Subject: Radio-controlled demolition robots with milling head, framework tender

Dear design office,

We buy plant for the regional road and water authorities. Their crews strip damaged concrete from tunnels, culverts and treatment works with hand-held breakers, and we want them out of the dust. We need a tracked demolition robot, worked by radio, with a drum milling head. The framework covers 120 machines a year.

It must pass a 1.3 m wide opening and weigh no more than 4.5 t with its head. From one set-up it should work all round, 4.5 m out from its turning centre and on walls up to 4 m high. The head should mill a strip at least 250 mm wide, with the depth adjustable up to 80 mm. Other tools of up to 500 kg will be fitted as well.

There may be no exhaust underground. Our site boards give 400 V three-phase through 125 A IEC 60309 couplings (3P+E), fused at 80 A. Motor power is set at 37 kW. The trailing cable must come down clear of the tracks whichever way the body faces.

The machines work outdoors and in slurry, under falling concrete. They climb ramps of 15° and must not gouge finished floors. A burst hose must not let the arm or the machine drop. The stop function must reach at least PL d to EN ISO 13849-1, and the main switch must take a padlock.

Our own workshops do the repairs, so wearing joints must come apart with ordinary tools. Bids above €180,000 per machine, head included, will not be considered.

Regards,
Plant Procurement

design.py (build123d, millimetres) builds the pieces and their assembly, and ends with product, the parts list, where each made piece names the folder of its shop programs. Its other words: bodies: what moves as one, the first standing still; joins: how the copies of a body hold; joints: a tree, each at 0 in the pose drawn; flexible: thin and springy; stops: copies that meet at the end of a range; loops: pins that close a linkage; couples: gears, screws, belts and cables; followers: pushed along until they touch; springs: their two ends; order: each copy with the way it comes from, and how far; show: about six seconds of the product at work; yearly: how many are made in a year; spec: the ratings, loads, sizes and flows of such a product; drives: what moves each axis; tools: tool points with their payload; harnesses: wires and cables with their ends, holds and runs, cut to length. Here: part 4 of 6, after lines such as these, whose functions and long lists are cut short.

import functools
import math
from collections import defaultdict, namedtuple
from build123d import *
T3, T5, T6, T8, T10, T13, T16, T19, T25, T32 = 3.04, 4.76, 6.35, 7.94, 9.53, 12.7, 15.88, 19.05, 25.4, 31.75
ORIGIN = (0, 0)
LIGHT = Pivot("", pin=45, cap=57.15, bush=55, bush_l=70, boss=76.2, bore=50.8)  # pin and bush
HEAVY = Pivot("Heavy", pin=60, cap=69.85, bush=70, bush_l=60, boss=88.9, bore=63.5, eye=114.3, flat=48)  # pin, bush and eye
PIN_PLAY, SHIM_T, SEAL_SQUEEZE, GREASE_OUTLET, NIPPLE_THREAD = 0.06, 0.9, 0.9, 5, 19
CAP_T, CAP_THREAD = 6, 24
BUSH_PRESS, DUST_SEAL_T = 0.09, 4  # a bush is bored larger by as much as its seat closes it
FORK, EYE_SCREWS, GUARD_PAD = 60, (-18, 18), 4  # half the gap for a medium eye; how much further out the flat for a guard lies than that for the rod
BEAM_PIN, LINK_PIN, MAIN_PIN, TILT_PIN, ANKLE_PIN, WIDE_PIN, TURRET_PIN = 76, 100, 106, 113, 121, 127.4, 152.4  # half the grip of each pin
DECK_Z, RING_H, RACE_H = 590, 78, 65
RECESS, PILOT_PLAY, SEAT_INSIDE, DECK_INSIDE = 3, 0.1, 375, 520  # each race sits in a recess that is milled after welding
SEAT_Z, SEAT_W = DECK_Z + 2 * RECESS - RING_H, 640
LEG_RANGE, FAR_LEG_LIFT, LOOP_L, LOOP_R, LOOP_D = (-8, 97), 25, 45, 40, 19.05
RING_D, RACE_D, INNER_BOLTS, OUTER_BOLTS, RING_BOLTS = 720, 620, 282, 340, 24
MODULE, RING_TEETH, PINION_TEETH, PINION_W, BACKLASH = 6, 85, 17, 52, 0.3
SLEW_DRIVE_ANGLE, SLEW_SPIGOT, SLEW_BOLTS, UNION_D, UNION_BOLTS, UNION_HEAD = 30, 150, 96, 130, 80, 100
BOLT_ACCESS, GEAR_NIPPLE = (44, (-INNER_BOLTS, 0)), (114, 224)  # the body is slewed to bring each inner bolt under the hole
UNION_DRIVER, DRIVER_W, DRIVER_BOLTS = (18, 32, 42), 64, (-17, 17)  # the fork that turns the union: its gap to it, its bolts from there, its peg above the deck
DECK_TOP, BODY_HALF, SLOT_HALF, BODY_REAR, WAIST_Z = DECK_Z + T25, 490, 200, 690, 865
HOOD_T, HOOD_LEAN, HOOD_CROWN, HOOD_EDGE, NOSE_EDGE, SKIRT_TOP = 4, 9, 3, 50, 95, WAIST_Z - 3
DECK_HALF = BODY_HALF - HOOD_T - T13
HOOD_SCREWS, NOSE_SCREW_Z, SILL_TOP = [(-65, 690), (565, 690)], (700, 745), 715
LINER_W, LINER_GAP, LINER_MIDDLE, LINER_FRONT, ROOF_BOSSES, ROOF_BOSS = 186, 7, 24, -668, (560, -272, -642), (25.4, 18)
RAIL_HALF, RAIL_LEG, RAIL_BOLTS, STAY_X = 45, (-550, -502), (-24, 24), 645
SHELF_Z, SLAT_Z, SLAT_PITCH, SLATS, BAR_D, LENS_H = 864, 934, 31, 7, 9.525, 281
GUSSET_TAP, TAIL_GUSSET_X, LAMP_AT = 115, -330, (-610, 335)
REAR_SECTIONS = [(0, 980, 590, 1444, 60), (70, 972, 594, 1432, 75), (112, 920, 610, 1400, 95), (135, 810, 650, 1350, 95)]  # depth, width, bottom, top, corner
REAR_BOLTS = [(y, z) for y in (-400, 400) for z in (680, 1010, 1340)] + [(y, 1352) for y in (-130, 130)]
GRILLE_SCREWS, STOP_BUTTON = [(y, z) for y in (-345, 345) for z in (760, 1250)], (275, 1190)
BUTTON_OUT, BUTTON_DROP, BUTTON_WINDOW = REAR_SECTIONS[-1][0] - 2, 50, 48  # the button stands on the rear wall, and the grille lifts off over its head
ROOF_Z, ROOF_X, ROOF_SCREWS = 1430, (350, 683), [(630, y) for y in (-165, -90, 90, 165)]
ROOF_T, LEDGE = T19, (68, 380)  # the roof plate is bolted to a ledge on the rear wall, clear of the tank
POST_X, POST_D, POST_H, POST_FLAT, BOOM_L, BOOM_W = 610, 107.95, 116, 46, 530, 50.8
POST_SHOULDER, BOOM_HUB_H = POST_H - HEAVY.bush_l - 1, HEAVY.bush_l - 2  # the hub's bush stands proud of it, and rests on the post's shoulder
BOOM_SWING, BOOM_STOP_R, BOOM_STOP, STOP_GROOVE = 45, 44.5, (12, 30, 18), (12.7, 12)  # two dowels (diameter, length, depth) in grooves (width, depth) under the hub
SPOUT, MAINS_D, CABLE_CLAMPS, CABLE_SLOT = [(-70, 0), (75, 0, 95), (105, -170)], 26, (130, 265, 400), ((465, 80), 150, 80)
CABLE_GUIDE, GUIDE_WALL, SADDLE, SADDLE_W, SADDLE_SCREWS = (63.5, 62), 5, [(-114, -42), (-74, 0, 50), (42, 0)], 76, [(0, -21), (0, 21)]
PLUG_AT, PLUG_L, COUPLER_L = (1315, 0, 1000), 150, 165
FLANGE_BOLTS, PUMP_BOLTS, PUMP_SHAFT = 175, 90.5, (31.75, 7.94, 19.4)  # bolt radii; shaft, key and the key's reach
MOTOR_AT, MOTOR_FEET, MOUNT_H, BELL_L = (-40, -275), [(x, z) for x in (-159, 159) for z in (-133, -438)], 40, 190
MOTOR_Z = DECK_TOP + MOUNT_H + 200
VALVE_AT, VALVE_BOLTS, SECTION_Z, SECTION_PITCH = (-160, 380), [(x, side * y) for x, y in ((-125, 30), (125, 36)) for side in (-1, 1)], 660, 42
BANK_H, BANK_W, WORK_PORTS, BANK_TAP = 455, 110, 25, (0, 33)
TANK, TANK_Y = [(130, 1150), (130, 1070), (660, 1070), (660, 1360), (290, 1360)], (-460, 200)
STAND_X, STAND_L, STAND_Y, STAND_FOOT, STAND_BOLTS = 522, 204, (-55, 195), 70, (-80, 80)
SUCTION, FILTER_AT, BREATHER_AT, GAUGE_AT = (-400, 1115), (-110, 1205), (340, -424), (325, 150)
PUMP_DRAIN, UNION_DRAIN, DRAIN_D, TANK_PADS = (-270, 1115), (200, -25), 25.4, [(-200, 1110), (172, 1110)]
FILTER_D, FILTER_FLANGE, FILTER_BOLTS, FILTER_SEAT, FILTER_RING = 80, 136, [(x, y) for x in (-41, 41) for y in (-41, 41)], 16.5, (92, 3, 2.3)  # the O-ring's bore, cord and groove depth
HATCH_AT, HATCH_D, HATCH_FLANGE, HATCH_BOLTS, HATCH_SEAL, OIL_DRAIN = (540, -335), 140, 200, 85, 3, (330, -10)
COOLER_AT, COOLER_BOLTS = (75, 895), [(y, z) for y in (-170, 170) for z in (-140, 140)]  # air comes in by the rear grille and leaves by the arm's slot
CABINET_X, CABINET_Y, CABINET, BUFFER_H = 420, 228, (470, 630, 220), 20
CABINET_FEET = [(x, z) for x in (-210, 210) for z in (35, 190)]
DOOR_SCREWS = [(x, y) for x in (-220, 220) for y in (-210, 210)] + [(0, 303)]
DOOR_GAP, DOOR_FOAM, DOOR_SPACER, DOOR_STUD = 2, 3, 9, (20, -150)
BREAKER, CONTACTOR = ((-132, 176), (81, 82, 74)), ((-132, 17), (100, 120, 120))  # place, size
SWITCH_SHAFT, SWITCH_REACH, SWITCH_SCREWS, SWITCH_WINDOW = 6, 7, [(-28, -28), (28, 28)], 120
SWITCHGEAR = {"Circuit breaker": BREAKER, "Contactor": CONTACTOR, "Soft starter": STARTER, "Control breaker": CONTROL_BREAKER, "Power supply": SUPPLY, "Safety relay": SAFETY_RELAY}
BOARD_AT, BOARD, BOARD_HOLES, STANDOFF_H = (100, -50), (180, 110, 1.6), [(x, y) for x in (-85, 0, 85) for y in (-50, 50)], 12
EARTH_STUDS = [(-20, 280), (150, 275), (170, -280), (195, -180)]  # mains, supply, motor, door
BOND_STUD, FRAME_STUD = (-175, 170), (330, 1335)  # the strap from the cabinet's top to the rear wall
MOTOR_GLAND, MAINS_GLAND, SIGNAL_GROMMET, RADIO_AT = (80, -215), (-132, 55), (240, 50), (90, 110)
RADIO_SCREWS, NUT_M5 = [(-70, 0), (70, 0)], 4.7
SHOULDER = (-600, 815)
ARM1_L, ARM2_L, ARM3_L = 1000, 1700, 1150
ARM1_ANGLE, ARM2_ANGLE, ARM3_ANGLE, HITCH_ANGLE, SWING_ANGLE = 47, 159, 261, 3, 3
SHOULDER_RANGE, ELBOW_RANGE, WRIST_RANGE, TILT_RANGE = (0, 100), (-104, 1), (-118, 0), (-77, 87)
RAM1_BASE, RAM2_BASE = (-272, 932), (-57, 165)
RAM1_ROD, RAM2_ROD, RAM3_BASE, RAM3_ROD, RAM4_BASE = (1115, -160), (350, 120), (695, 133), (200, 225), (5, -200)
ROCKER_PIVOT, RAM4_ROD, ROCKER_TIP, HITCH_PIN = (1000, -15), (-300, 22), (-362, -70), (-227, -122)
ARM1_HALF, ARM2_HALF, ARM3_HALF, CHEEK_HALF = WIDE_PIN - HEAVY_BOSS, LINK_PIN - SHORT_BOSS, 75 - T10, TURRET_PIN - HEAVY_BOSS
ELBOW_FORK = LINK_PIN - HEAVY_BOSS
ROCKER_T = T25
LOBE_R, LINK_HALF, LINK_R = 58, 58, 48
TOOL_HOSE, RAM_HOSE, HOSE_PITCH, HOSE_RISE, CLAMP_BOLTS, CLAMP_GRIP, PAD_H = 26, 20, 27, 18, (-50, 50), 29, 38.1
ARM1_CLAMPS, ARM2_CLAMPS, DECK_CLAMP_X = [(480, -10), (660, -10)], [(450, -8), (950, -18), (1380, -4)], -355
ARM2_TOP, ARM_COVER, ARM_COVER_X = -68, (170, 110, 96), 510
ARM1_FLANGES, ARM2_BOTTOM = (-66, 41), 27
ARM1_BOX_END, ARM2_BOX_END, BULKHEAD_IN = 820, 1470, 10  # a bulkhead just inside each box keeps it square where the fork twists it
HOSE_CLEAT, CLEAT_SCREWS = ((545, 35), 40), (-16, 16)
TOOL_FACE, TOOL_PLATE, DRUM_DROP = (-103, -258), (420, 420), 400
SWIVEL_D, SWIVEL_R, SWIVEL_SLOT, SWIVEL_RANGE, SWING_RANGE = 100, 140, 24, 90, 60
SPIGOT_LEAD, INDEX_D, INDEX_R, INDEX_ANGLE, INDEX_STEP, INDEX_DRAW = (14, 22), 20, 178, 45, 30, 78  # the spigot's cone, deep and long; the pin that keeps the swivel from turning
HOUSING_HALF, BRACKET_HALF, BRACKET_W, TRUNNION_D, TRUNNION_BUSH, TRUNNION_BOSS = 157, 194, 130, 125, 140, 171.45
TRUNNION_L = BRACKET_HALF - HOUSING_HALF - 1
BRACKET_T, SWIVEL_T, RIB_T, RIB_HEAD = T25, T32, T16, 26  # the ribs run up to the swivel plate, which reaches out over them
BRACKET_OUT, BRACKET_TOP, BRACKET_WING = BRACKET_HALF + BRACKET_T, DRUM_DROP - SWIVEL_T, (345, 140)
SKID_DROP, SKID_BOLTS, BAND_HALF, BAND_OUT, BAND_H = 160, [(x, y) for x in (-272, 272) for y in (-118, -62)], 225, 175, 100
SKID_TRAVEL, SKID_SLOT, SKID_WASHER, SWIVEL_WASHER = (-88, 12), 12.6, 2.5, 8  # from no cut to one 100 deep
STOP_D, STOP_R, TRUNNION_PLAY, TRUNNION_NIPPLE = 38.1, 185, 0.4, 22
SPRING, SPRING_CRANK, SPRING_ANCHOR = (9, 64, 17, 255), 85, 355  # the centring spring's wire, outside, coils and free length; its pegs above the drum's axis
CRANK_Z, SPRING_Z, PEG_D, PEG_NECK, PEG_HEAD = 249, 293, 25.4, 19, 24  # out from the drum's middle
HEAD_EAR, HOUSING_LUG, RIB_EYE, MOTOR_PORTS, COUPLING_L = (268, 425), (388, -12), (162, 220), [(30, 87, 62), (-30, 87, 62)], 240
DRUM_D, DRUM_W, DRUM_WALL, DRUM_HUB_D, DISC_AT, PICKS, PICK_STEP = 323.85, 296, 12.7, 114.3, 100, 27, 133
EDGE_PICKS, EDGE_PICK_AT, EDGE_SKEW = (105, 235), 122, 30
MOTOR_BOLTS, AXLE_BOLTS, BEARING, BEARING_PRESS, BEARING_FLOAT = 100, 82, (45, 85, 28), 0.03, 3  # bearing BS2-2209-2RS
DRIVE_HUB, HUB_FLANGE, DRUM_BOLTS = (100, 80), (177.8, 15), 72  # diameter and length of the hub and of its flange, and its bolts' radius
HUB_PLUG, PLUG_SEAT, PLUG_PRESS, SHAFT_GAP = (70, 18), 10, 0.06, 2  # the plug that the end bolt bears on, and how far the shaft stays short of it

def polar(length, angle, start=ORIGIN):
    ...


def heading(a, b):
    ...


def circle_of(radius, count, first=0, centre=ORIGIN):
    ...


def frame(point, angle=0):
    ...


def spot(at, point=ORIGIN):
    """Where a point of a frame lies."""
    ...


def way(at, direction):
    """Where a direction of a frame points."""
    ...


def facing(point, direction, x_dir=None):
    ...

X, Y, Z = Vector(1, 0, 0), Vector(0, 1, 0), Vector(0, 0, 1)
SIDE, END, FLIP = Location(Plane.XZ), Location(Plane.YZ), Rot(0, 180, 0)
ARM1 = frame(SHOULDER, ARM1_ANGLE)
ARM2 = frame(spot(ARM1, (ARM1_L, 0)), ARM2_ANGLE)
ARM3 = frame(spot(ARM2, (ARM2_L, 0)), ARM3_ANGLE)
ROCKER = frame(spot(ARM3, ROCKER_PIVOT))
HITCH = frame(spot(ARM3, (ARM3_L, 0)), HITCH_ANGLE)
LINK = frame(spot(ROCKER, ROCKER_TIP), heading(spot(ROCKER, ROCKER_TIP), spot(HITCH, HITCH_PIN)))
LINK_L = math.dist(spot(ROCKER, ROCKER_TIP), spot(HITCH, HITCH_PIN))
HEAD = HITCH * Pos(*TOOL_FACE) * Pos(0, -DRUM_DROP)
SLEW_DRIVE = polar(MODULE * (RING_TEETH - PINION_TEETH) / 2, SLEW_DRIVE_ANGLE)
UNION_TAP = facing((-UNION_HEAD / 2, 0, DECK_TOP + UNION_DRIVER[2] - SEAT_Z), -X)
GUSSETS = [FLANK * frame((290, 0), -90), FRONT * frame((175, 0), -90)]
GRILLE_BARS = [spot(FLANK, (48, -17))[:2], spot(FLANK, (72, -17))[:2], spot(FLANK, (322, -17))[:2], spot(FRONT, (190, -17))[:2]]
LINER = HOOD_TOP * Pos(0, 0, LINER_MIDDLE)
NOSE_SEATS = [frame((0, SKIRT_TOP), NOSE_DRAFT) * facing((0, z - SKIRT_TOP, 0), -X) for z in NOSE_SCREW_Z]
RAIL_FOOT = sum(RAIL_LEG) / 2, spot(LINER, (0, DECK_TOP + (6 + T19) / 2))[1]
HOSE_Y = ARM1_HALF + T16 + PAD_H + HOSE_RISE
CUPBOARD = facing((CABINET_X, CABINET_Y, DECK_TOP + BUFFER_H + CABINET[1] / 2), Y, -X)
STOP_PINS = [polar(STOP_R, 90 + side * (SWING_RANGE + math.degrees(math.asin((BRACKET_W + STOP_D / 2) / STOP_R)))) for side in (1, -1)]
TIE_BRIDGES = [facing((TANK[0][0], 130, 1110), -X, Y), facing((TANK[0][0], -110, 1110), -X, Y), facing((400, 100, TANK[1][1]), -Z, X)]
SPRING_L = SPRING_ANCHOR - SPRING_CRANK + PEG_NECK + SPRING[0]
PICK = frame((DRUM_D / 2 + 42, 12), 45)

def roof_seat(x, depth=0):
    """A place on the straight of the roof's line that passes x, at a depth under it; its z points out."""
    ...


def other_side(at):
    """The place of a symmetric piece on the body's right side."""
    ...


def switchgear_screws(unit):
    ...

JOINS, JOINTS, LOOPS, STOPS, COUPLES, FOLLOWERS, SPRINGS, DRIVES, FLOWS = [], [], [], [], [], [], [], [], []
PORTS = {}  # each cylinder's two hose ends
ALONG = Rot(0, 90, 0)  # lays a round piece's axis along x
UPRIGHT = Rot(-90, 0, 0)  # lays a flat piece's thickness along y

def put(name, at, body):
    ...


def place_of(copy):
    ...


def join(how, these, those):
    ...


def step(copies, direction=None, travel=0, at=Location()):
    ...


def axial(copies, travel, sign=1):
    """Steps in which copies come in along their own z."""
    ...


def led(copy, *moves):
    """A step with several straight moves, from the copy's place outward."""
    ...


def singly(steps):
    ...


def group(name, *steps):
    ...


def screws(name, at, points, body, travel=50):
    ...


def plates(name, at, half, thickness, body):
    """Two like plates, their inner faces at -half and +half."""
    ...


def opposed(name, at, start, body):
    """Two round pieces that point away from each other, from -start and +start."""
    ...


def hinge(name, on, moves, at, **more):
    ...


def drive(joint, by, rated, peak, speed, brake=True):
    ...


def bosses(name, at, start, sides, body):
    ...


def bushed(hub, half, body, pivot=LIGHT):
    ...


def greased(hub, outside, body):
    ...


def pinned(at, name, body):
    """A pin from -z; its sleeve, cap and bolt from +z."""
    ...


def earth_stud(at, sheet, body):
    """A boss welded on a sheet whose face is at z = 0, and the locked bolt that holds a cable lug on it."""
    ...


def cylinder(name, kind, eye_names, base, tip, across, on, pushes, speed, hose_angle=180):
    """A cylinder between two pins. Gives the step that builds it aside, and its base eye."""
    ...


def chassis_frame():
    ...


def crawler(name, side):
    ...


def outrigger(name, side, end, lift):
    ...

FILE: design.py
def turret_frame():
    body = "turret"
    union, spindle = put("Rotary union body", Pos(0, 0, SEAT_Z), "chassis"), put("Rotary union spindle", Pos(0, 0, SEAT_Z), body)
    inner, outer = put("Slew bearing inner ring", Pos(0, 0, SEAT_Z - RECESS), "chassis"), put("Slew bearing outer ring", Pos(0, 0, DECK_Z + RECESS), body)
    deck, wall = put("Deck", Pos(0, 0, DECK_Z), body), put("Rear wall", Pos(BODY_REAR - T13, 0) * END, body)
    cheeks = [put(name, SIDE * Pos(0, 0, z), body) for name, z in (("Right turret cheek", -CHEEK_HALF - T25), ("Turret cheek", CHEEK_HALF))]
    sills, bumpers = plates("Sill", SIDE, DECK_HALF, T13, body), plates("Side bumper", SIDE, DECK_HALF, T16, body)
    stay = LINER * roof_seat(STAY_X, HOOD_T + LINER_GAP + T5)
    stays = [put("Hood stay", at, body) for at in (stay, other_side(stay))] + [put("Roof ledge", Pos(0, 0, ROOF_Z - ROOF_T), body)]
    bracket = put("Stop bracket", Pos(BODY_REAR, *STOP_BUTTON) * SIDE, body)
    backing = [*[("Nose gusset", at) for at in GUSSETS], ("Tail gusset", frame((TAIL_GUSSET_X, -BODY_HALF), 90))]
    gussets = [put(name, at * SIDE, body) for name, left in backing for at in (left, other_side(left))]
    join("weld", [wall, *cheeks, *sills, *gussets], deck)
    join("weld", [*sills, *bumpers, *stays, bracket], wall)
    join("press", "Access plug-1", deck)
    at = Pos(*SLEW_DRIVE, DECK_TOP)
    gear = Pos(*SLEW_DRIVE, DECK_Z - 7) * Rot(0, 0, SLEW_DRIVE_ANGLE)
    motor, shaft, pinion = put("Slew motor", at, body), put("Slew motor shaft", gear, "pinion"), put("Slew pinion", gear * Pos(0, 0, -PINION_W), "pinion")
    driver, collar = Pos(-UNION_HEAD / 2 - UNION_DRIVER[0], 0, DECK_TOP) * Rot(0, 0, 180) * SIDE, put("Union collar", Pos(0, 0, DECK_TOP), body)
    join("glue", collar, deck)
    under = gear * FLIP * Pos(0, 0, PINION_W)
    hinge("slew", "chassis", body, Pos(0, 0, DECK_Z - RING_H / 2))
    hinge("slew pinion", body, "pinion", at)
    COUPLES.append({"follows": "slew pinion", "drive": "slew", "ratio": -RING_TEETH / PINION_TEETH, "between": [pinion, inner]})
    drive("slew", [motor, shaft], 7000, 8500, 22.5)
    return [step([union, spindle], Z, 280), *screws("Screw M12x35", Pos(0, 0, SEAT_Z + 16), circle_of(UNION_BOLTS, 4), "chassis"),
            step([inner, outer], Z, 450), *screws("Bolt M16x90", place_of(inner) * Pos(0, 0, RACE_H), circle_of(INNER_BOLTS, RING_BOLTS), "chassis", 100),
            group(body, step(deck), step([wall, *cheeks, *gussets], Z, 30), step([sills[0], bumpers[0]], Y, 30), step([sills[1], bumpers[1]], -Y, 30), step(stays, -X, 30), step(bracket, X, 30),
                  *[s for point in (SHOULDER, RAM1_BASE) for s in bosses("Heavy boss", SIDE * Pos(*point), CHEEK_HALF, cheeks, body)]),
            step("@turret", Z, 400), *screws("Screw M16x50", Pos(0, 0, DECK_TOP), circle_of(OUTER_BOLTS, RING_BOLTS), body, 60),
            step([put("Access plug", Pos(*BOLT_ACCESS[1], DECK_TOP), body), put("Grease nipple", Pos(*GEAR_NIPPLE, DECK_TOP), body)], Z, 20),
            step(collar, Z, 350), step(put("Union driver", driver, body), Z, 60),
            *axial([put("Bolt M10x25", driver * facing((UNION_DRIVER[1], T6, z), Y), body) for z in DRIVER_BOLTS], 50), *axial(put("Union peg", place_of(spindle) * UNION_TAP, body), 60),
            group("slew drive", step([motor, shaft]), step(pinion, -Z, 60), *axial(put("Medium pin cap", under, "pinion"), 15), *screws("Bolt M12x25", under, [(0, 0, CAP_T)], "pinion")),
            step("@slew drive", Z, 150), *screws("Screw M12x35", at * Pos(0, 0, 20), circle_of(SLEW_BOLTS, 8), body)]


def power_unit():
    body, at = "turret", facing((*MOTOR_AT, MOTOR_Z), -X, -Y)
    rear, flange = Pos(BODY_REAR, 0) * END, at * Pos(0, 0, BELL_L)
    mounts = [put("Motor mount", at * facing((x, -200 - MOUNT_H, z), Y), body) for x, z in MOTOR_FEET]
    motor, bell, pump = put("Pump motor", at, body), put("Bell housing", at, body), put("Hydraulic pump", flange, body)
    rotor, coupling, shaft = put("Pump motor rotor", at, "pump shaft"), put("Jaw coupling", at, "pump shaft"), put("Pump shaft", flange, "pump shaft")
    hinge("pump", body, "pump shaft", at)
    drive("pump", [motor, rotor], 240, 600, 8820, brake=False)
    inside, button = Pos(0, 0, -T13) * FLIP, rear * Pos(*STOP_BUTTON, BUTTON_OUT)
    clamps = [put("Deck hose clamp", Pos(DECK_CLAMP_X, side * HOSE_Y, DECK_TOP) * Rot(0, 0, 90 - 90 * side), body) for side in (-1, 1)]
    return [step(put("Emergency stop button", button, body), X, 60), led(put("Button nut", button * Pos(0, 0, -T5 - 6), body), -50 * X, 300 * Z),
            step(put("Rear frame", rear, body), X, 180), *singly(screws("Bolt M16x40", rear * inside, REAR_BOLTS, body)),
            step(put("Oil cooler", rear * Pos(*COOLER_AT), body), X, 220), *singly(screws("Bolt M10x25", rear * Pos(*COOLER_AT) * inside, COOLER_BOLTS, body)),
            step(clamps, Z, 50), *[s for clamp in clamps for s in screws("Bolt M8x25", place_of(clamp), [(0, 38, 10), (0, 66, 10)], body)], step(mounts, Z, 30),
            group("power unit", step([motor, rotor]), step(coupling, -X, 80), step(bell, -X, 200),
                  *[led(put("Bolt M16x45", at * Pos(*point, -20) * FLIP, body), 50 * X, way(at, point)) for point in circle_of(FLANGE_BOLTS, 4, 45)],
                  step([pump, shaft], -X, 80), *screws("Bolt M16x45", flange * Pos(0, 0, 20), circle_of(PUMP_BOLTS, 2, 90), body, 46)),
            led("@power unit", 340 * Z, -55 * X, 540 * Z),
            *[led(put("Bolt M16x40", at * facing((x, -178, z), Y), body), 80 * Z, (52 if x < 0 else -200) * Y, 800 * Z) for x, z in MOTOR_FEET]]


def valve_bank():
    body, at = "turret", Pos(*VALVE_AT, DECK_TOP)
    return [step(put("Valve bank", at, body), Z, 500), *screws("Screw M12x35", at * Pos(0, 0, 16), VALVE_BOLTS, body), *screws("Pressure sensor", at, [(*BANK_TAP, BANK_H)], body)]


def tank():
    body, at, top = "turret", Pos(0, TANK_Y[1]) * SIDE, TANK[3][1]
    shell, lid = put("Tank shell", at, body), put("Tank lid", at, body)
    ends = [put("Tank end", at * Pos(0, 0, z), body) for z in (-T5, TANK_Y[1] - TANK_Y[0])]
    stands = [put("Tank stand", Pos(STAND_X, y) * Rot(0, 0, turn) * END, body) for y, turn in zip(STAND_Y, (0, 180))]
    stub = put("Suction valve", facing((TANK[0][0] + 10, *SUCTION), -X), body)
    fittings = [put("Tank socket", Pos(*point, top), body) for point in (BREATHER_AT, GAUGE_AT)]
    hatch, drain = Pos(*HATCH_AT, top + T16), facing((*OIL_DRAIN, TANK[1][1]), -Z)
    fittings.append(put("Hatch flange", Pos(*HATCH_AT, top), body))
    cover = put("Hatch cover", hatch * Pos(0, 0, 0.8 * HATCH_SEAL), body)
    small = [put("Tank socket", drain, body), put("Drain port", facing((TANK[0][0] + 10, *PUMP_DRAIN), -X), body), put("Drain port", facing((*UNION_DRAIN, TANK[1][1] + 10), -Z), body),
             *[put("Tie bridge", place, body) for place in TIE_BRIDGES], *[put("Tank pad", facing((TANK[2][0], *point), X), body) for point in TANK_PADS],
             put("Filter flange", facing((TANK[2][0], *FILTER_AT), X, Y), body)]
    join("weld", [lid, stub, *ends, *stands, *small], shell)
    join("weld", ends + fittings, lid)
    seat = place_of(small[-1]) * Pos(0, 0, FILTER_SEAT)
    feet = [place_of(stand) * facing((STAND_FOOT - 22, DECK_TOP + T6, z), Y) for stand in stands for z in STAND_BOLTS]
    return [group("tank", step(shell), step(stub, -X, 30), *axial(small, 30), step(stands, -Z, 30), step(lid, Z, 30),
                  step(ends[0], Y, 30), step(ends[1], -Y, 30), step(fittings, Z, 30), *screws("Oil drain valve", drain, [(0, 0, 12)], body),
                  step(put("Hatch gasket", hatch, body), Z, 20), step(cover, Z, 20), *screws("Bolt M8x25", place_of(cover) * Pos(0, 0, T10), circle_of(HATCH_BOLTS, 6, 30), body),
                  step([put("Tank breather", Pos(*BREATHER_AT, top + 12), body), put("Oil sensor", Pos(*GAUGE_AT, top + 12), body)], Z, 260)),
            led("@tank", 17.5 * Z, -(LEDGE[0] + 3) * X, 850 * Z),
            *[led(put("Bolt M12x25", foot, body), 55 * Z, -foot.position.Y * Y, (90 - foot.position.X) * X, 900 * Z) for foot in feet],
            *screws("Bolt M12x25", Pos(BODY_REAR, 0) * END, TANK_PADS, body, 160), step(put("Filter ring", seat * Pos(0, 0, FILTER_RING[2] / 2), body), X, 160),
            step(put("Return filter", seat, body), X, 420), *screws("Bolt M8x25", seat * Pos(0, 0, 10), FILTER_BOLTS, body)]


def cabinet():
    body, at, (width, height, depth) = "turret", CUPBOARD, CABINET
    shell, rim = put("Cabinet shell", at, body), put("Cabinet rim", at * Pos(0, 0, depth), body)
    ends = plates("Cabinet end", at * END, width / 2, T3, body)
    join("weld", ends, [shell, rim])
    plate, mounted = put("Mounting plate", at, body), at * Pos(0, 0, T8)
    join("weld", [rim, plate], shell)
    glands = [put("Cable gland", at * facing((MAINS_GLAND[0], height / 2, MAINS_GLAND[1]), Y), body), put("Cable gland", at * facing((*MOTOR_GLAND, -T3), -Z), body),
              *[put(name, at * facing((side * (width / 2 + T3), *SIGNAL_GROMMET), X * side, Y), body) for name, side in (("Signal grommet", 1), ("Stop cable grommet", -1))]]
    steps = [step(shell), step(plate, Y, 240), step(ends[0], -X, 20, at), step(ends[1], X, 20, at), step(rim, Y, 20), *axial(glands, 20)]
    for name, unit in SWITCHGEAR.items():
        shaft = [put("Breaker shaft", mounted * Pos(*unit[0]), "main switch")] if unit == BREAKER else []
        steps += [step([put(name, mounted * Pos(*unit[0]), body), *shaft], Y, 240), *screws("Screw M5x12", mounted * Pos(*unit[0], 6), switchgear_screws(unit), body)]
    board, radio = mounted * Pos(*BOARD_AT), at * facing((RADIO_AT[0], height / 2, RADIO_AT[1]), Y, X)
    steps += [*screws("Board standoff", board, BOARD_HOLES, body), step(put("Controller board", board * Pos(0, 0, STANDOFF_H), body), Y, 240),
              *screws("Screw M3x6", board * Pos(0, 0, STANDOFF_H + BOARD[2]), BOARD_HOLES, body), *[s for point in EARTH_STUDS for s in earth_stud(at * Pos(*point), shell, body)],
              *earth_stud(at * facing((BOND_STUD[0], height / 2, BOND_STUD[1]), Y), shell, body),
              step(put("Radio receiver", radio, body), Z, 20), *screws("Screw M5x16", radio * Pos(0, 0, 6), RADIO_SCREWS, body),
              *axial([put("Nut M5", radio * Pos(*point, -T3 - NUT_M5), body) for point in RADIO_SCREWS], 30, -1)]
    feet = [at * facing((x, -height / 2, z), Y) for x, z in CABINET_FEET]
    return [*axial([put("Cabinet buffer", foot * Pos(0, 0, -BUFFER_H), body) for foot in feet], 30),
            group("cabinet", *steps), led("@cabinet", 85 * Z, -165 * X, 300 * Y),
            *[led(put("Button screw M10x16", foot * Pos(0, 0, T3), body), 40 * Z, (CABINET_FEET[-1][1] - z) * Y, x / 4 * X, 60 * Z, 400 * Y)
              for foot, (x, z) in zip(feet, CABINET_FEET)],
            *earth_stud(facing((BODY_REAR - T13, *FRAME_STUD), -X), "Rear wall-1", body)]


def box_arm(body, at, sides, flanges, tubes, forks, pivot=LIGHT, pads=(), mouths=()):
    """Welds an arm's side plates, flanges, pivot tubes (name, place, half length), bulkheads (name, the box's end) and fork bosses (name, place, start), and presses in its bushes."""
    hubs = [put(name, at * Pos(*point), body) for name, point, _ in tubes]
    bulkheads = [put(name, at * Pos(end - BULKHEAD_IN - T10, 0) * END, body) for name, end in mouths]
    join("weld", flanges + hubs, sides)
    join("weld", bulkheads, flanges + sides)
    return group(body, step(sides[0]), step(hubs, Z, 60, at), step(flanges, Z, 220, at), step(sides[1], Z, 60, at), *axial(bulkheads, 40),
                 *[s for name, point, start in forks for s in bosses(name, at * Pos(*point), start, sides, body)], *axial(pads, 20),
                 *[s for hub, tube in zip(hubs, tubes) for s in bushed(hub, tube[2], body, pivot)], *(greased(hubs[0], pivot.boss, body) if pivot == HEAVY else []))


def hose_clamps(body, at, points, start):
    clamps = [clamp for point in points for clamp in reversed(opposed("Hose clamp", at * Pos(*point), start, body))]
    return [*axial(clamps, 30), *axial([put("Screw M8x40", place_of(clamp) * Pos(0, y, CLAMP_GRIP), body) for clamp in clamps for y in CLAMP_BOLTS], 50)]


def side_link(body, at, side):
    """One of the two rockers that carry the tilt cylinder's rod and the link to the hitch."""
    turn = FLIP if side < 0 else Location()
    plate = put("Rocker", at * Pos(0, 0, side * (ARM2_HALF + ROCKER_T / 2) - ROCKER_T / 2), body)
    eye = put("Leg boss", at * Pos(*RAM4_ROD, side * FORK) * turn, body)
    join("weld", eye, plate)
    return [group(body, step(plate), *axial(eye, 130)), step(f"@{body}", Z * side, 80, at),
            step(put("Pivot shim", at * turn * Pos(0, 0, ARM2_HALF - SHIM_T), body), X, 160, at)]


def arm():
    one, two, three, rocker, link, hitch = (SIDE * at for at in (ARM1, ARM2, ARM3, ROCKER, LINK, HITCH))
    sides = plates("Lower arm side", one, ARM1_HALF, T16, "lower arm")
    pads = [opposed("Clamp pad", one * Pos(*point), ARM1_HALF + T16, "lower arm") for point in ARM1_CLAMPS]
    for k, side in enumerate(sides):
        join("weld", [pair[k] for pair in pads], side)
    lower = box_arm("lower arm", one, sides, [put("Lower arm flange", one * Pos(0, y) * UPRIGHT, "lower arm") for y in ARM1_FLANGES], [("Shoulder tube", ORIGIN, CHEEK_HALF - 1)],
                    [("Heavy boss", point, ARM1_HALF) for point in ((ARM1_L, 0), RAM1_ROD, RAM2_BASE)], HEAVY, pads[0] + pads[1], [("Lower arm bulkhead", ARM1_BOX_END)])
    middle = box_arm("middle arm", two, plates("Middle arm side", two, ARM2_HALF, T13, "middle arm"),
                     [put("Middle arm top", two * Pos(0, ARM2_TOP) * UPRIGHT, "middle arm"), put("Middle arm bottom", two * Pos(0, ARM2_BOTTOM) * UPRIGHT, "middle arm")],
                     [("Elbow tube", ORIGIN, ARM1_HALF - 1)], [("Short boss", (ARM2_L, 0), ARM2_HALF), ("Heavy boss", RAM2_ROD, ELBOW_FORK), ("Arm boss", RAM3_BASE, FORK)], HEAVY,
                     mouths=[("Middle arm bulkhead", ARM2_BOX_END)])
    cover = put("Arm top cover", two * facing((ARM_COVER_X, ARM2_TOP, 0), -Y, X), "middle arm")
    join("weld", cover, "Middle arm top-1")
    middle["steps"][4:4] = axial(cover, 20)
    outer = box_arm("outer arm", three, plates("Outer arm side", three, ARM3_HALF, T10, "outer arm"),
                    [put("Outer arm back", three * frame((20, -96), 1.8) * UPRIGHT, "outer arm"), put("Outer arm belly", three, "outer arm")],
                    [("Pivot tube", point, ARM2_HALF - 1) for point in (ORIGIN, ROCKER_PIVOT, (ARM3_L, 0))], [("Arm boss", RAM3_ROD, FORK), ("Horn boss", RAM4_BASE, FORK)])
    coupler = box_arm("link", link, plates("Link side", link, LINK_HALF, T13, "link"), [put("Link web", link * Pos(0, y) * UPRIGHT, "link") for y in (4 - LINK_R, LINK_R - 4 - T8)],
                      [("Pivot tube", point, ARM2_HALF - 1) for point in (ORIGIN, (LINK_L, 0))], [])
    rockers, seated = [*side_link("far rocker", rocker, -1), *side_link("rocker", rocker, 1)], Pos(0, 0, MAIN_PIN - ARM2_HALF - ROCKER_T)
    cheeks, plate = plates("Hitch cheek", hitch, ARM2_HALF, T16, "hitch"), put("Hitch plate", hitch * Pos(*TOOL_FACE) * UPRIGHT, "hitch")
    join("weld", cheeks, plate)
    cleats = opposed("Cable clamp", three * frame(*HOSE_CLEAT), ARM3_HALF + T10, "outer arm")

    ram1, _ = cylinder("shoulder", "shoulder", ["Turret eye", "Wide eye"], spot(SIDE, RAM1_BASE), spot(one, RAM1_ROD), Y, "turret", "lower arm", 95, -30)
    hinge("shoulder", "turret", "lower arm", one, range=SHOULDER_RANGE)
    ram2, eye2 = cylinder("elbow", "elbow", ["Wide eye", "Elbow rod eye"], spot(one, RAM2_BASE), spot(two, RAM2_ROD), Y, "lower arm", "middle arm", 100)
    hinge("elbow", "lower arm", "middle arm", two, range=ELBOW_RANGE)
    ram3, _ = cylinder("wrist", "wrist", ["Cylinder eye", "Guarded eye"], spot(two, RAM3_BASE), spot(three, RAM3_ROD), Y, "middle arm", "outer arm", 130)
    hinge("wrist", "middle arm", "outer arm", three, range=WRIST_RANGE)
    ram4, eye4 = cylinder("tilt", "wrist", ["Guarded eye"] * 2, spot(three, RAM4_BASE), spot(rocker, RAM4_ROD), -Y, "outer arm", "rocker", 130)
    hinge("tilt", "outer arm", "hitch", hitch, range=TILT_RANGE)
    hinge("rocker", "outer arm", "rocker", rocker)
    hinge("far rocker", "outer arm", "far rocker", rocker)
    hinge("link", "rocker", "link", link)
    LOOPS.append({"between": ["far rocker", "rocker"], "at": spot(link), "axis": way(link, Z)})
    LOOPS.append({"between": ["link", "hitch"], "at": spot(hitch, HITCH_PIN), "axis": way(hitch, Z)})
    return [ram1, step("@shoulder cylinder", Z, 700), *pinned(SIDE * Pos(*RAM1_BASE), "Turret pin", "turret"),
            lower, step("@lower arm", Z - X, 500), *pinned(one, "Turret pin", "turret"), *pinned(one * Pos(*RAM1_ROD), "Wide pin", "lower arm"),
            ram2, step("@elbow cylinder", -Y, 400, place_of(eye2)), *pinned(one * Pos(*RAM2_BASE), "Wide pin", "lower arm"),
            middle, step("@middle arm", Z, 250), *pinned(two, "Wide pin", "lower arm"), *pinned(two * Pos(*RAM2_ROD), "Elbow rod pin", "middle arm"),
            ram3, step("@wrist cylinder", Y + X, 300, two), *pinned(two * Pos(*RAM3_BASE), "Base pin", "middle arm"),
            outer, step("@outer arm", X, 500, two), *pinned(three, "Link pin", "middle arm"), *pinned(three * Pos(*RAM3_ROD), "Rod pin", "outer arm"),
            *rockers, *pinned(rocker * seated, "Main pin", "rocker"),
            ram4, step("@tilt cylinder", -Y, 350, place_of(eye4)), *pinned(three * Pos(*RAM4_BASE), "Base pin", "outer arm"), *pinned(rocker * Pos(*RAM4_ROD), "Tilt rod pin", "rocker"),
            coupler, step("@link", -Z, 200), *pinned(link * seated, "Main pin", "rocker"),
            group("hitch", step(plate), step(cheeks, Y, 30, hitch), *[s for point in (ORIGIN, HITCH_PIN) for s in bosses("Short boss", hitch * Pos(*point), ARM2_HALF, cheeks, "hitch")]),
            step("@hitch", -Z, 250), *pinned(hitch, "Link pin", "hitch"), *pinned(hitch * Pos(*HITCH_PIN), "Link pin", "hitch"),
            *hose_clamps("lower arm", one, ARM1_CLAMPS, ARM1_HALF + T16 + PAD_H), *hose_clamps("middle arm", two, ARM2_CLAMPS, ARM2_HALF + T13),
            *axial(cleats, 30), *axial([put("Screw M5x45", place_of(cleat) * Pos(0, y, 38), "outer arm") for cleat in cleats for y in CLEAT_SCREWS], 50)]


def skid(name, at):
    """A skid that sets the depth of cut, clamped in its two slots. Gives the skid and the steps that bolt it."""
    face = at * Pos(0, 0, HOUSING_HALF + T13)
    shoe = put("Skid", face, f"{name} skid")
    washers = [put("Skid washer", face * Pos(*point, T10), "housing") for point in SKID_BOLTS]
    bolts = [put("Skid bolt", place_of(washer) * Pos(0, 0, SKID_WASHER), "housing") for washer in washers]
    JOINTS.append({"name": f"{name} depth", "type": "slide", "on": "housing", "moves": f"{name} skid", "at": spot(face, SKID_BOLTS[0]), "axis": way(at, Y),
                   "range": SKID_TRAVEL, "holds_by": [washers[0], shoe]})
    STOPS.extend({"joint": f"{name} depth", "at": limit, "between": [shoe, bolt]} for limit, bolt in zip(SKID_TRAVEL, (bolts[1], bolts[0])))
    return shoe, [*axial(washers, 10), *axial(bolts, 30)]

def milling_head():
    at, swivel = SIDE * HEAD, SIDE * HITCH * Pos(*TOOL_FACE) * UPRIGHT
    swung, outside = at * Rot(0, 0, SWING_ANGLE), Pos(0, 0, BRACKET_OUT)
    plate, spigot = put("Swivel plate", swivel, "bracket"), put("Swivel spigot", swivel * Pos(0, 0, -SWIVEL_T - 4), "bracket")
    arms = [put("Axle bracket arm", at * Pos(0, 0, -BRACKET_OUT), "bracket"), put("Motor bracket arm", at * Pos(0, 0, BRACKET_HALF), "bracket")]
    ribs = [put("Bracket rib", at * outside * facing((x, 0, 0), -X, Z), "bracket") for x in (RIB_T - BRACKET_W, BRACKET_W)]
    roof = put("Motor roof", at * outside * facing((0, 135, 0), -Y, X), "bracket")
    join("weld", arms + ribs + [spigot], plate)  # the arms through their whole thickness
    join("weld", ribs + [roof], arms[1])
    join("weld", roof, ribs)
    eye, anchor = put("Rib eye", at * outside * Pos(0, 0, 50), "bracket"), put("Anchor peg", at * FLIP * outside * Pos(0, SPRING_ANCHOR), "bracket")
    join("weld", eye, ribs[1])
    join("weld", anchor, arms[0])

    sides, wrap = plates("Housing side", swung, HOUSING_HALF, T13, "housing"), put("Housing wrap", swung, "housing")
    rings, bushes = opposed("Trunnion boss", swung, HOUSING_HALF, "housing"), opposed("Trunnion bush", swung, HOUSING_HALF, "housing")
    seals = [opposed("Trunnion seal", swung, HOUSING_HALF + z, "housing") for z in (0, TRUNNION_L - DUST_SEAL_T)]
    stops = [[put(name, swung * Pos(*point) * turn * Pos(0, 0, HOUSING_HALF + T13), "housing") for name, turn in (("Crank post", FLIP), ("Swing stop", Location()))] for point in STOP_PINS]
    lug, crank = put("Housing lug", swung * Pos(0, 0, 8 - HOUSING_HALF), "housing"), put("Spring crank", swung * FLIP * Pos(0, 0, CRANK_Z), "housing")
    peg = put("Crank peg", place_of(crank) * Pos(0, SPRING_CRANK, T10), "housing")
    crank_at = polar(SPRING_CRANK, 90 + SWING_ANGLE)
    hook = at * frame(crank_at, heading(crank_at, (0, SPRING_ANCHOR))) * Pos(-(PEG_NECK + SPRING[0]) / 2, 0, -SPRING_Z) * ALONG * Rot(0, 0, 90)
    spring = put("Centring spring", hook, "bracket")
    SPRINGS.append({"copy": spring, "from": ["housing", spot(hook)], "to": ["bracket", spot(hook, (0, 0, SPRING_L))]})
    nipples = [put("Grease nipple", place_of(ring) * facing((TRUNNION_BOSS / 2, 0, TRUNNION_NIPPLE), X), "housing") for ring in rings]
    (axle_skid, axle_bolts), (motor_skid, motor_bolts) = skid("axle side", swung * FLIP), skid("motor side", swung)
    fender = put("Motor fender", swung * facing((0, BAND_H - SKID_DROP, HOUSING_HALF + T13 + T10), -Y, X), "motor side skid")
    join("weld", wrap, [*sides, lug])
    join("weld", peg, crank)
    join("weld", fender, motor_skid)
    for ring, side, *posts in zip(rings, sides, *stops):
        join("weld", [ring, *posts], side)
    for ring, *pressed in zip(rings, bushes, *seals):
        join("press", pressed, ring)

    shell, discs = put("Drum shell", at, "drum"), [put("Drum disc", at * FLIP * Pos(0, 0, DISC_AT), "drum"), put("Drum drive disc", at * Pos(0, 0, DISC_AT), "drum")]
    hubs = [put("Drum bearing hub", at * FLIP * Pos(0, 0, DRUM_W / 2 - 50), "drum"), put("Drum drive hub", at * Pos(0, 0, DRUM_W / 2 - DRIVE_HUB[1]), "drum")]
    plug = put("Hub plug", place_of(hubs[1]) * Pos(0, 0, PLUG_SEAT) * FLIP, "drum")
    seat = at * FLIP * Pos(0, 0, DRUM_W / 2 - BEARING[2])
    races = [put("Drum bearing outer ring", seat, "drum"), put("Drum bearing inner ring", seat, "bracket")]
    lacing = [at * Rot(0, 0, PICK_STEP * k) * Pos(0, 0, (k / (PICKS - 1) - 0.5) * (DRUM_W - 34)) for k in range(PICKS)]
    holders, picks = [put("Pick holder", place, "drum") for place in lacing], [put("Pick", place * PICK * ALONG, "drum") for place in lacing]
    for name, side, last in (("Left edge holder", -1, 0), ("Right edge holder", 1, PICKS - 1)):  # these picks cut the way for the drum's ends
        for angle in EDGE_PICKS:
            lacing.append(at * Rot(0, 0, PICK_STEP * last - side * angle) * Pos(0, 0, side * EDGE_PICK_AT))
            holders.append(put(name, lacing[-1], "drum"))
            picks.append(put("Pick", lacing[-1] * PICK * Rot(0, -side * EDGE_SKEW, 0) * ALONG, "drum"))
    axle, motor = put("Stub axle", at * FLIP * outside, "bracket"), put("Drum motor", at * outside, "bracket")
    shaft = put("Drum motor shaft", at * Pos(0, 0, DRUM_W / 2), "drum")
    join("weld", discs + holders, shell)
    join("press", races[0], hubs[0])
    journals = opposed("Trunnion ring", at, HOUSING_HALF, "bracket")
    for journal, carrier in zip(journals, (axle, motor)):
        join("press", journal, carrier)
    join("weld", hubs[0], discs[0])
    join("press", plug, hubs[1])
    for pick, holder in zip(picks, holders):
        join("press", pick, holder)  # its spring sleeve is pressed in

    washers = [put("Swivel washer", swivel * Pos(*point, -SWIVEL_T) * FLIP, "hitch") for point in circle_of(SWIVEL_R, 3)]
    nuts = [put("Swivel nut", place_of(washer) * Pos(0, 0, SWIVEL_WASHER), "hitch") for washer in washers]
    bolts = [put("Swivel bolt", swivel * Pos(*point, T25), "hitch") for point in circle_of(SWIVEL_R, 3)]
    index = put("Index pin", swivel * Pos(*polar(INDEX_R, INDEX_ANGLE), T25), "index pin")
    JOINTS.append({"name": "index pin", "type": "slide", "on": "hitch", "moves": "index pin", "at": spot(place_of(index)), "axis": way(swivel, Z), "range": [0, INDEX_DRAW], "comes_out": True})
    STOPS.append({"joint": "index pin", "at": 0, "between": [index, "Hitch plate-1"]})
    hinge("head swivel", "hitch", "bracket", swivel, range=[0, SWIVEL_RANGE], holds_by=[washers[0], plate], after={"index pin": INDEX_DRAW})
    # The spring keeps the housing within 20 degrees of its middle, and the wall turns it from there by its skids
    hinge("head swing", "bracket", "housing", at, range=[-SWING_RANGE - SWING_ANGLE, SWING_RANGE - SWING_ANGLE], holds_by="load", after={"elbow stroke": 100})
    hinge("drum", "bracket", "drum", at)
    STOPS.extend({"joint": "head swivel", "at": limit, "between": [plate, bolts[0]]} for limit in (0, SWIVEL_RANGE))
    STOPS.extend({"joint": "head swing", "at": side * SWING_RANGE - SWING_ANGLE, "between": [stop[0], arms[0]]} for side, stop in zip((-1, 1), stops))
    drive("drum", [motor, shaft], 1050, 1450, 900, brake=False)  # the peak is at the tool circuit's 250 bar
    return [group("head",
                  step(sides[0]), step(wrap, Z, 30, at), step(sides[1], Z, 30, at), *axial(rings, 40), *axial(stops[0] + stops[1], 20), step(lug, X, 20, at),
                  *axial(bushes, 40), *axial(seals[0], 20, -1), *axial(seals[1], 20), *axial(nipples, 10),
                  group("drum", step(shell), step(discs[0], -Z, 60, at), step(discs[1], Z, 60, at), *axial(hubs[0], 90),
                        *[step(holder, X, 20, place) for holder, place in zip(holders, lacing)], *axial(picks, 32), step(races, -Z, 30, at),
                        group("drive hub", step(hubs[1]), *axial(plug, 20)), step("@drive hub", Z, 90, at),
                        *screws("Screw M12x35", at * Pos(0, 0, DISC_AT + T19 + HUB_FLANGE[1]), circle_of(DRUM_BOLTS, 8), "drum")),
                  step("@drum", -Y, 420, swung),
                  group("bracket", step(plate), step(spigot, Z, 60, swivel), step(arms, -Y, 30, at), step(roof, Z, 30, at), step(ribs, Z, 130, at),
                        step(eye, X, 20, at), *axial(anchor, 20)), step("@bracket", Y, 450, at),
                  group("drum motor", step([motor, shaft]), *axial(journals[1], 130, -1)), step("@drum motor", Z, 260, at),
                  *screws("Screw M12x35", place_of(motor) * Pos(0, 0, 14), circle_of(MOTOR_BOLTS, 6, 30), "bracket"),
                  *screws("Screw M16x50", place_of(plug), [(0, 0, HUB_PLUG[1])], "drum", 340),  # through the far bearing's bore
                  group("stub axle", step(axle), *axial(journals[0], 80, -1)), step("@stub axle", -Z, 115, at),
                  *screws("Screw M12x35", place_of(axle) * Pos(0, 0, 14), circle_of(AXLE_BOLTS, 4, 45), "bracket"),
                  *axial([put("Hose coupling", place_of(motor) * facing(point, Y), "bracket") for point in MOTOR_PORTS], 70),
                  step(axle_skid, -Y, 260, swung), *axle_bolts, group("crank", step(crank), *axial(peg, 20)), step("@crank", -Z, 20, at),
                  *screws("Bolt M12x25", place_of(crank) * Pos(0, 0, T10), STOP_PINS, "housing"), step(spring, -Z, 50, at),
                  group("fender", step(motor_skid), step(fender, Z, 20, at)), step("@fender", -Y, 260, swung), *motor_bolts),
            step("@head", -Z, 60, swivel), *[led(bolt, way(swivel, 93 * Z), way(swivel, 200 * out)) for bolt, out in zip(bolts, (X, Y, -Y))], *axial(index, INDEX_DRAW),
            *[led(copy, way(swivel, -drop * Z), way(swivel, 400 * side * X)) for kind, drop in ((washers, 38), (nuts, 30)) for copy, side in zip(kind, (1, -1, -1))]]


def cable_arm():
    body, arm, at = "turret", "cable arm", Pos(POST_X, 0, ROOF_Z)
    roof, post, shoulder = put("Roof plate", Pos(0, 0, ROOF_Z - ROOF_T), body), put("Cable post", at, body), at * Pos(0, 0, POST_SHOULDER)
    dowels = [put("Stop dowel", shoulder * Pos(*point, -BOOM_STOP[2]), body) for point in circle_of(BOOM_STOP_R, 2, 90)]
    hub, bush = put("Cable arm hub", shoulder * Pos(0, 0, (HEAVY.bush_l - BOOM_HUB_H) / 2), arm), put("Heavy bush", shoulder, arm)
    top = shoulder * Pos(POST_FLAT, 0, (HEAVY.bush_l + BOOM_W) / 2)
    boom, spout = put("Cable arm", top * Pos(0, 0, -BOOM_W / 2) * END, arm), put("Cable spout", top * Pos(BOOM_L, 0) * SIDE, arm)
    guide = put("Cable guide", top * Pos(10, 0, CABLE_GUIDE[0] / 2) * END, arm)
    seats = [top * Pos(x, 0) for x in CABLE_CLAMPS] + [place_of(spout) * frame(SPOUT[2], heading(SPOUT[1], SPOUT[2])) * Pos(-20, T8) * UPRIGHT]
    join("weld", post, roof)
    join("weld", boom, [hub, spout, guide])
    join("press", dowels, post)
    join("press", bush, hub)
    hinge(arm, body, arm, shoulder, range=[-BOOM_SWING, BOOM_SWING], holds_by="load")  # it trails the cable
    STOPS.extend({"joint": arm, "at": side * BOOM_SWING, "between": [hub, dowels[0]]} for side in (-1, 1))
    return [group("roof", step(roof), step(post, Z, 20), step(dowels, Z, 25), step(put("Roof grommet", place_of(roof) * Pos(*CABLE_SLOT[0]), body), Z, 30)),
            step("@roof", Z, 60), *screws("Bolt M16x45", Pos(0, 0, ROOF_Z), ROOF_SCREWS, body),
            group(arm, step(hub), step(boom, X, 20), step([spout, guide], Z, 20), step(bush, Z, 70), step(put("Guide grommet", place_of(guide), arm), X, 80),
                  *axial([put("Cable clamp", seat, arm) for seat in seats], 20),
                  *axial([put("Screw M5x45", seat * Pos(0, y, 38), arm) for seat in seats for y in CLEAT_SCREWS], 50)),
            step(f"@{arm}", Z, 70), step(put("Cable saddle", at * Pos(0, 0, POST_H) * SIDE, body), Z, 60),
            *screws("Button screw M8x16", at * Pos(0, 0, POST_H + T5), SADDLE_SCREWS, body, 25),
            step([put(name, Pos(*PLUG_AT) * Pos(0, 0, z), arm) for name, z in (("Mains plug", 0), ("Mains coupler", -PLUG_L))], X, 100)]


def covers():
    body, rear = "turret", Pos(BODY_REAR + REAR_SECTIONS[-1][0], 0) * END
    door = CUPBOARD * Pos(0, 0, CABINET[2] + T5)
    gasket = put("Cabinet gasket", door, body)
    join("glue", gasket, "Cabinet rim-1")
    steps = [step(put("Rear grille", rear, body), X, 60), *screws("Button screw M8x16", rear * Pos(0, 0, T3), GRILLE_SCREWS, body)]
    switch = door * Pos(*BREAKER[0], DOOR_GAP + T3)
    bezel, handle = put("Switch bezel", switch, body), put("Switch handle", switch, "main switch")
    hinge("main switch", body, "main switch", switch, range=[0, 90], holds_by=[bezel, handle])  # on as drawn
    steps += [*cable_arm(),
              step(gasket, Z, 700), step([put("Door spacer", door * Pos(*point), body) for point in DOOR_SCREWS], Y, 50),
              group("door", step(put("Cabinet door", door * Pos(0, 0, DOOR_GAP), body)), *earth_stud(door * Pos(*DOOR_STUD, DOOR_GAP) * FLIP, "Cabinet door-1", body),
                    step([bezel, handle], Y, 20), *screws("Screw M5x16", switch * Pos(0, 0, 6), SWITCH_SCREWS, body),
                    *axial([put("Nut M5", switch * Pos(*point, -T3 - NUT_M5), body) for point in SWITCH_SCREWS], 30, -1)),
              led("@door", 13 * Y, 90 * Z, -165 * X, 100 * Y), *screws("Screw M5x12", door * Pos(0, 0, DOOR_GAP + T3), DOOR_SCREWS, body)]

    lean = math.tan(math.radians(HOOD_LEAN))
    for name, side in (("Left", -1), ("Right", 1)):
        over, handed = (Location(), lambda at: at) if side < 0 else (Rot(180, 0, 0), other_side)
        middle = SHELF_Z + T6 / 2
        shelf = put("Lamp shelf", Pos(0, 0, middle) * over, body)
        bars = [put("Grille bar", Pos(x, -side * y, middle) * Rot(0, HOOD_LEAN, 0) * Pos(0, 0, -2), body) for x, y in GRILLE_BARS]
        slats = [put("Grille slat", Pos((z - middle) * lean, 0, z) * over, body) for z in range(SLAT_Z, SLAT_Z + SLATS * SLAT_PITCH, SLAT_PITCH)]
        lens, lamp = put("Lamp lens", Pos(0, 0, SHELF_Z + T6 + LENS_H / 2) * over, body), Pos(LAMP_AT[0], side * LAMP_AT[1], SHELF_Z)
        join("weld", bars, slats + [shelf])
        join("glue", lens, shelf)  # with an elastic bead 1 thick, which has no thickness here
        shell = SIDE if side < 0 else Rot(0, 0, 180) * SIDE
        liner, rails = put("Roof liner", handed(LINER) * over, body), plates("Roof rail", handed(LINER) * over, RAIL_HALF, T10, body)
        foot, pads = put("Rail foot", handed(Pos(*RAIL_FOOT, DECK_TOP)), body), [put("Roof boss", handed(LINER * roof_seat(x, HOOD_T + ROOF_BOSS[1])), body) for x in ROOF_BOSSES]
        join("weld", rails + pads, liner)
        join("weld", foot, rails)
        fixings = [handed(at) for at in (*[SIDE * Pos(*point, BODY_HALF) for point in HOOD_SCREWS], *[LINER * roof_seat(x) for x in ROOF_BOSSES])]
        studs = [handed(at * SIDE * seat) for at in GUSSETS for seat in NOSE_SEATS]
        steps += [group(f"{name} lamp", step(shelf), *axial(bars, 20), *[step(slat, Z, 220, place_of(bars[0])) for slat in slats], step(lens, Z, 20),
                        step(put("Work lamp", lamp * Pos(0, 0, T6), body), Z, 320), *screws("Bolt M8x16", lamp * FLIP, [ORIGIN], body)),
                  step(f"@{name} lamp", Z, 400), *axial([put("Bolt M8x16", handed(at * Pos(GUSSET_TAP, 0, SHELF_Z + T6)), body) for at in GUSSETS], 25),
                  step(put(f"{name} nose skirt", shell, body), Y * side, 350),
                  *axial([put("Skirt washer", at, body) for at in studs], 10), *axial([put("Button screw M8x25", at * Pos(0, 0, 1.6), body) for at in studs], 35),
                  group(f"{name} liner", step(liner), step(rails, -Y, 60, place_of(liner)), step(foot, X, 60), *axial(pads, 25)), step(f"@{name} liner", Z, 850),
                  *[led(put("Screw M12x35", place_of(foot) * Pos(0, y, T19), body), 50 * Z, (15 * side - y) * Y, 520 * Z, 150 * X, 400 * side * Y) for y in RAIL_BOLTS],
                  *screws("Button screw M10x16", handed(LINER * roof_seat(STAY_X, HOOD_T + LINER_GAP)), [(0, y) for y in RAIL_BOLTS], body, 25),
                  step(put(f"{name} hood", shell, body), Y * side, 350), *axial([put("Hood washer", at, body) for at in fixings], 10),
                  *axial([put("Button screw M10x16", at * Pos(0, 0, 2), body) for at in fixings], 25)]
    return steps


ORDER = [*chassis_frame(), *crawler("left", -1), *crawler("right", 1),
         *outrigger("near left", -1, -1, 0), *outrigger("near right", 1, -1, 0), *outrigger("far left", -1, 1, FAR_LEG_LIFT), *outrigger("far right", 1, 1, FAR_LEG_LIFT),
         *turret_frame(), *power_unit(), *tank(), *cabinet(), *arm(), *valve_bank(), *milling_head(), *covers()]


# Wiring and hoses

VALVE_BUS, SENSOR_BUS = ["SAFE_24V", "GND", "CANH", "CANL"], ["AUX_24V", "GND", "CANH", "CANL"]
CAN_PLUG, CAN_FIRST_PIN = "M12 5", 2  # CiA 303-1: 1 screen, 2 supply, 3 ground, 4 CAN high, 5 CAN low
SOCKETS = {  # the controller's sockets from J1 on: place of pin 1, and nets
    "supply": (-20, 44, ["+24V", "GND"]),
    "switchgear": (-72, 45, ["SAFE_24V", "COIL_SW", "SAFE_24V", "START_SW"]),
    "stop": (-59, 45, ["STOP1_IN", "STOP1_MID", "STOP2_IN", "STOP2_MID"]),
    "radio": (9, 45, [*SENSOR_BUS, "STOP1_MID", "STOP1_OUT", "STOP2_MID", "STOP2_OUT"]),
    "valve bank": (34, 45, VALVE_BUS),
    "slip ring": (52, 45, VALVE_BUS),
    "slew encoder": (70, 45, SENSOR_BUS),
    "fan": (-66, -40, ["FAN_24V", "FAN_SW"]),
    "left lamp": (-36, -40, ["LAMP_24V", "LAMP_SW"]),
    "right lamp": (-20, -40, ["LAMP_24V", "LAMP_SW"]),
    "pressure": (22, -40, ["AUX_24V", "PRESSURE"]),
    "oil": (64, -40, ["OIL_TEMP", "OIL_LEVEL", "GND", "GND"]),
    "safety": (-45, 45, ["RELAY_24V", "SAFE_24V", "AUX_24V", "GND", "STOP1_IN", "STOP1_OUT", "STOP2_IN", "STOP2_OUT"]),
}
PILOT_HOSE, DRIVE_HOSE, PUMP_HOSE, RETURN_HOSE, SUCTION_HOSE = 13, 17, 30, 37, 50
HOSES = {  # compact hoses, which take half the bend radius of the plain kinds
    PILOT_HOSE: "black hydraulic hose 13x6.4, ISO 11237 R19, 280 bar, least radius 50", DRIVE_HOSE: "black hydraulic hose 17x9.5, ISO 11237 R19, 280 bar, least radius 65",
    RAM_HOSE: "black hydraulic hose 20x12.7, ISO 11237 R19, 280 bar, least radius 90", TOOL_HOSE: "black hydraulic hose 26x16, ISO 11237 R19, 280 bar, least radius 100",
    PUMP_HOSE: "black hydraulic hose 30x19, ISO 11237 R19, 280 bar, least radius 120", RETURN_HOSE: "black hydraulic hose 37x25, ISO 11237 R17, 210 bar, least radius 150",
    SUCTION_HOSE: "black suction hose 50x38, wire helix, tight-bend grade, least radius 130",
}
MAINS_CABLE = "4x25 PUR cable 750 V"
PHASES = {"L1": "brown", "L2": "black", "L3": "grey"}
PROTECTED = ("1L1", "1L2", "1L3")  # behind the circuit breaker
CORE_COLOURS = ["brown", "blue", "white", "black", "grey", "pink", "violet", "orange"]
FREE_LENGTHS = {  # from each end or clamp to the next
    "left track hose A": [735], "left track hose B": [765], "right track hose A": [735], "right track hose B": [765], "near leg valve hose A": [420],
    "near leg valve hose B": [420], "near leg valve cable": [335], "near left leg hose A": [940], "near left leg hose B": [980],
    "near right leg hose A": [975], "near right leg hose B": [920], "far leg valve hose A": [420], "far leg valve hose B": [420],
    "far leg valve cable": [335], "far left leg hose A": [985], "far left leg hose B": [920], "far right leg hose A": [885], "far right leg hose B": [960],
    "suction hose": [685], "pressure hose": [688], "return hose": [1035], "filter hose": [419], "slew hose A": [365], "slew hose B": [450],
    "left track feed A": [338], "left track feed B": [342], "right track feed A": [338], "right track feed B": [342], "legs feed A": [338],
    "legs feed B": [342], "near shoulder hose": [740], "near elbow hose": [599, 602], "near wrist hose": [600, 812, 180, 800, 466],
    "near tilt hose": [605, 744, 180, 870, 500, 430, 698], "near tool hose": [602, 778, 180, 822, 500, 430, 955, 1150], "far shoulder hose": [630],
    "far elbow hose": [257, 546], "far wrist hose": [258, 798, 180, 800, 522], "far tilt hose": [265, 744, 180, 870, 500, 430, 628],
    "far tool hose": [264, 768, 180, 822, 500, 430, 955, 1220], "mains lead": [393, 380, 135, 135, 805, 76, 155], "trailing cable": [880],
    "motor cable": [273, 270, 190], "supply feed": [130, 110], "switchgear wires": [145, 205], "starter links": [35], "24 V wires": [130], "radio cable": [375, 275],
    "oil cable": [425, 360], "left lamp cable": [440, 220, 250, 780], "fan cable": [445, 495, 315], "slew encoder cable": [300, 420],
    "slip ring cable": [310, 515], "valve bank cable": [325, 380], "pressure cable": [435, 425], "right lamp cable": [455, 905], "stop cable": [495, 135],
    "load-sensing hose": [625], "pump drain hose": [545], "union drain hose": [265], "left track drain hose": [720], "right track drain hose": [720],
    "breaker links": [50], "frame earth strap": [110], "door earth wire": [340], "control tap": [140], "safety wires": [115], "feedback wires": [75],
}


def port(copy, at, out, by="fitting", **more):
    return {"on": copy, "by": by, "at": tuple(at), "out": tuple(out), **more} | ({"keyed": "label"} if by.startswith(("M12", "Deutsch")) else {})


def hold(copy, point):
    return {"by": copy, "at": spot(place_of(copy), point), "along": way(place_of(copy), X)}


def harness(name, after, route, **more):
    """One run from end a to end b through holds and points."""
    marks = [k for k, item in enumerate(route) if isinstance(item, dict)]
    names = ["a", *[f"hold {n}" for n in range(1, len(marks) - 1)], "b"]
    run = ["a"]
    for start, end, label, length in zip(marks, marks[1:], names[1:], FREE_LENGTHS[name]):
        run += [length, *route[start + 1:end], label]
    return {"name": name, "after": after, "ends": {"a": route[0], "b": route[-1]}, "holds": {label: route[k] for label, k in zip(names[1:-1], marks[1:-1])}, "runs": [run], **more}


def stretch(whole, first, last, **more):
    """Makes a part of a harness's run a run of its own."""
    run = whole["runs"][0]
    start, end = run.index(first), run.index(last)
    return whole | {"runs": [run[:start + 1], {"via": run[start:end + 1], **more}, *([run[end:]] if run[end + 1:] else []), *whole["runs"][1:]]}


def hose(name, d, after, *route):
    return harness(name, after, route, cables=[{"kind": HOSES[d], "d": d, "from": "a", "to": "b", "colour": "black"}])


def section(number, side):
    """A work port of the valve bank."""
    return port("Valve bank-1", (VALVE_AT[0] - WORK_PORTS * side, VALVE_AT[1] - BANK_W / 2, SECTION_Z + SECTION_PITCH * number), -Y)


def arm_hoses(flank, side):
    k, after, y = (side + 1) // 2, "@head", side * HOSE_Y

    def deck(number):
        z = DECK_TOP + 40 + HOSE_PITCH * number
        sweep = [(-162, 150, 0.8), (-186, 0, 0.5), (-203, -82, 0.3), (-240, -136, 0.1), (-292, -166, 0)] if side < 0 else []
        rise = SECTION_Z + SECTION_PITCH * number - z
        return [section(number, side), *[(*point, z + share * rise) for *point, share in sweep], hold(f"Deck hose clamp-{k + 1}", (0, 0, z - DECK_TOP))]

    def clamp(number, lane):
        return hold(f"Hose clamp-{2 * number + 2 - k}", (0, lane * HOSE_PITCH, HOSE_RISE))

    def past_elbow(lane):
        out = 0 if lane else 28  # the tool hose bows out past its neighbours
        return [*deck(2 - lane), (-505 - 4 * lane, y, 743 - 24 * lane), (-578 - 7 * lane, y, 848 - 20 * lane), (-556 - 14 * lane, y, 970 - 12 * lane), clamp(0, lane), clamp(1, lane),
                (54 - 22 * lane, side * (166 + out), 1482), (52 - 24 * lane, side * (148 + out), 1608), (-54 - 20 * lane, side * (122 + out), 1683 - 18 * lane), clamp(2, lane)]

    coupling = f"Hose coupling-{k + 1}"
    arch = [(-92, 268, 1192), (12, 180, 1258), (96, 66, 1218), (70, -22, 1104)] if side < 0 else [(-140, 308, 1168), (-46, 232, 1201), (30, 144, 1156), (18, 67, 1058)]
    loop = [(-1520, side * 140, 2065), (-1650, side * 130, 1850), hold(f"Cable clamp-{2 - k}", (0, 0, 20)),
            *([(-1410, -170, 1300), (-1500, -240, 1000)] if side < 0 else [(-1430, 10, 1350), (-1540, -180, 1050)])]
    return [hose(f"{flank} shoulder hose", RAM_HOSE, after, port("Valve bank-1", (VALVE_AT[0] - WORK_PORTS * side, VALVE_AT[1] - 20 + 15 * side, DECK_TOP + BANK_H), (0, *polar(1, 120))),
                 *arch, PORTS["shoulder"][k]),
            hose(f"{flank} elbow hose", RAM_HOSE, after, *deck(0), (-490, y - 16 * (1 - k), 677), (-590, y - 16 * (1 - k), 764 - 4 * side), (-610, side * 166, 868), PORTS["elbow"][k]),
            hose(f"{flank} wrist hose", RAM_HOSE, after, *past_elbow(1), PORTS["wrist"][k]),
            hose(f"{flank} tilt hose", RAM_HOSE, after, *past_elbow(-1), clamp(3, -1), clamp(4, -1), (-1400, side * 150, 2146), (-1515 + 10 * side, side * 178, 2150), (-1630 + 12 * side, side * 160, 2075 + 16 * side), PORTS["tilt"][k]),
            hose(f"{flank} tool hose", TOOL_HOSE, after, *past_elbow(0), clamp(3, 0), clamp(4, 0), *loop, port(coupling, spot(place_of(coupling), (0, 0, COUPLING_L)), way(place_of(coupling), Z)))]
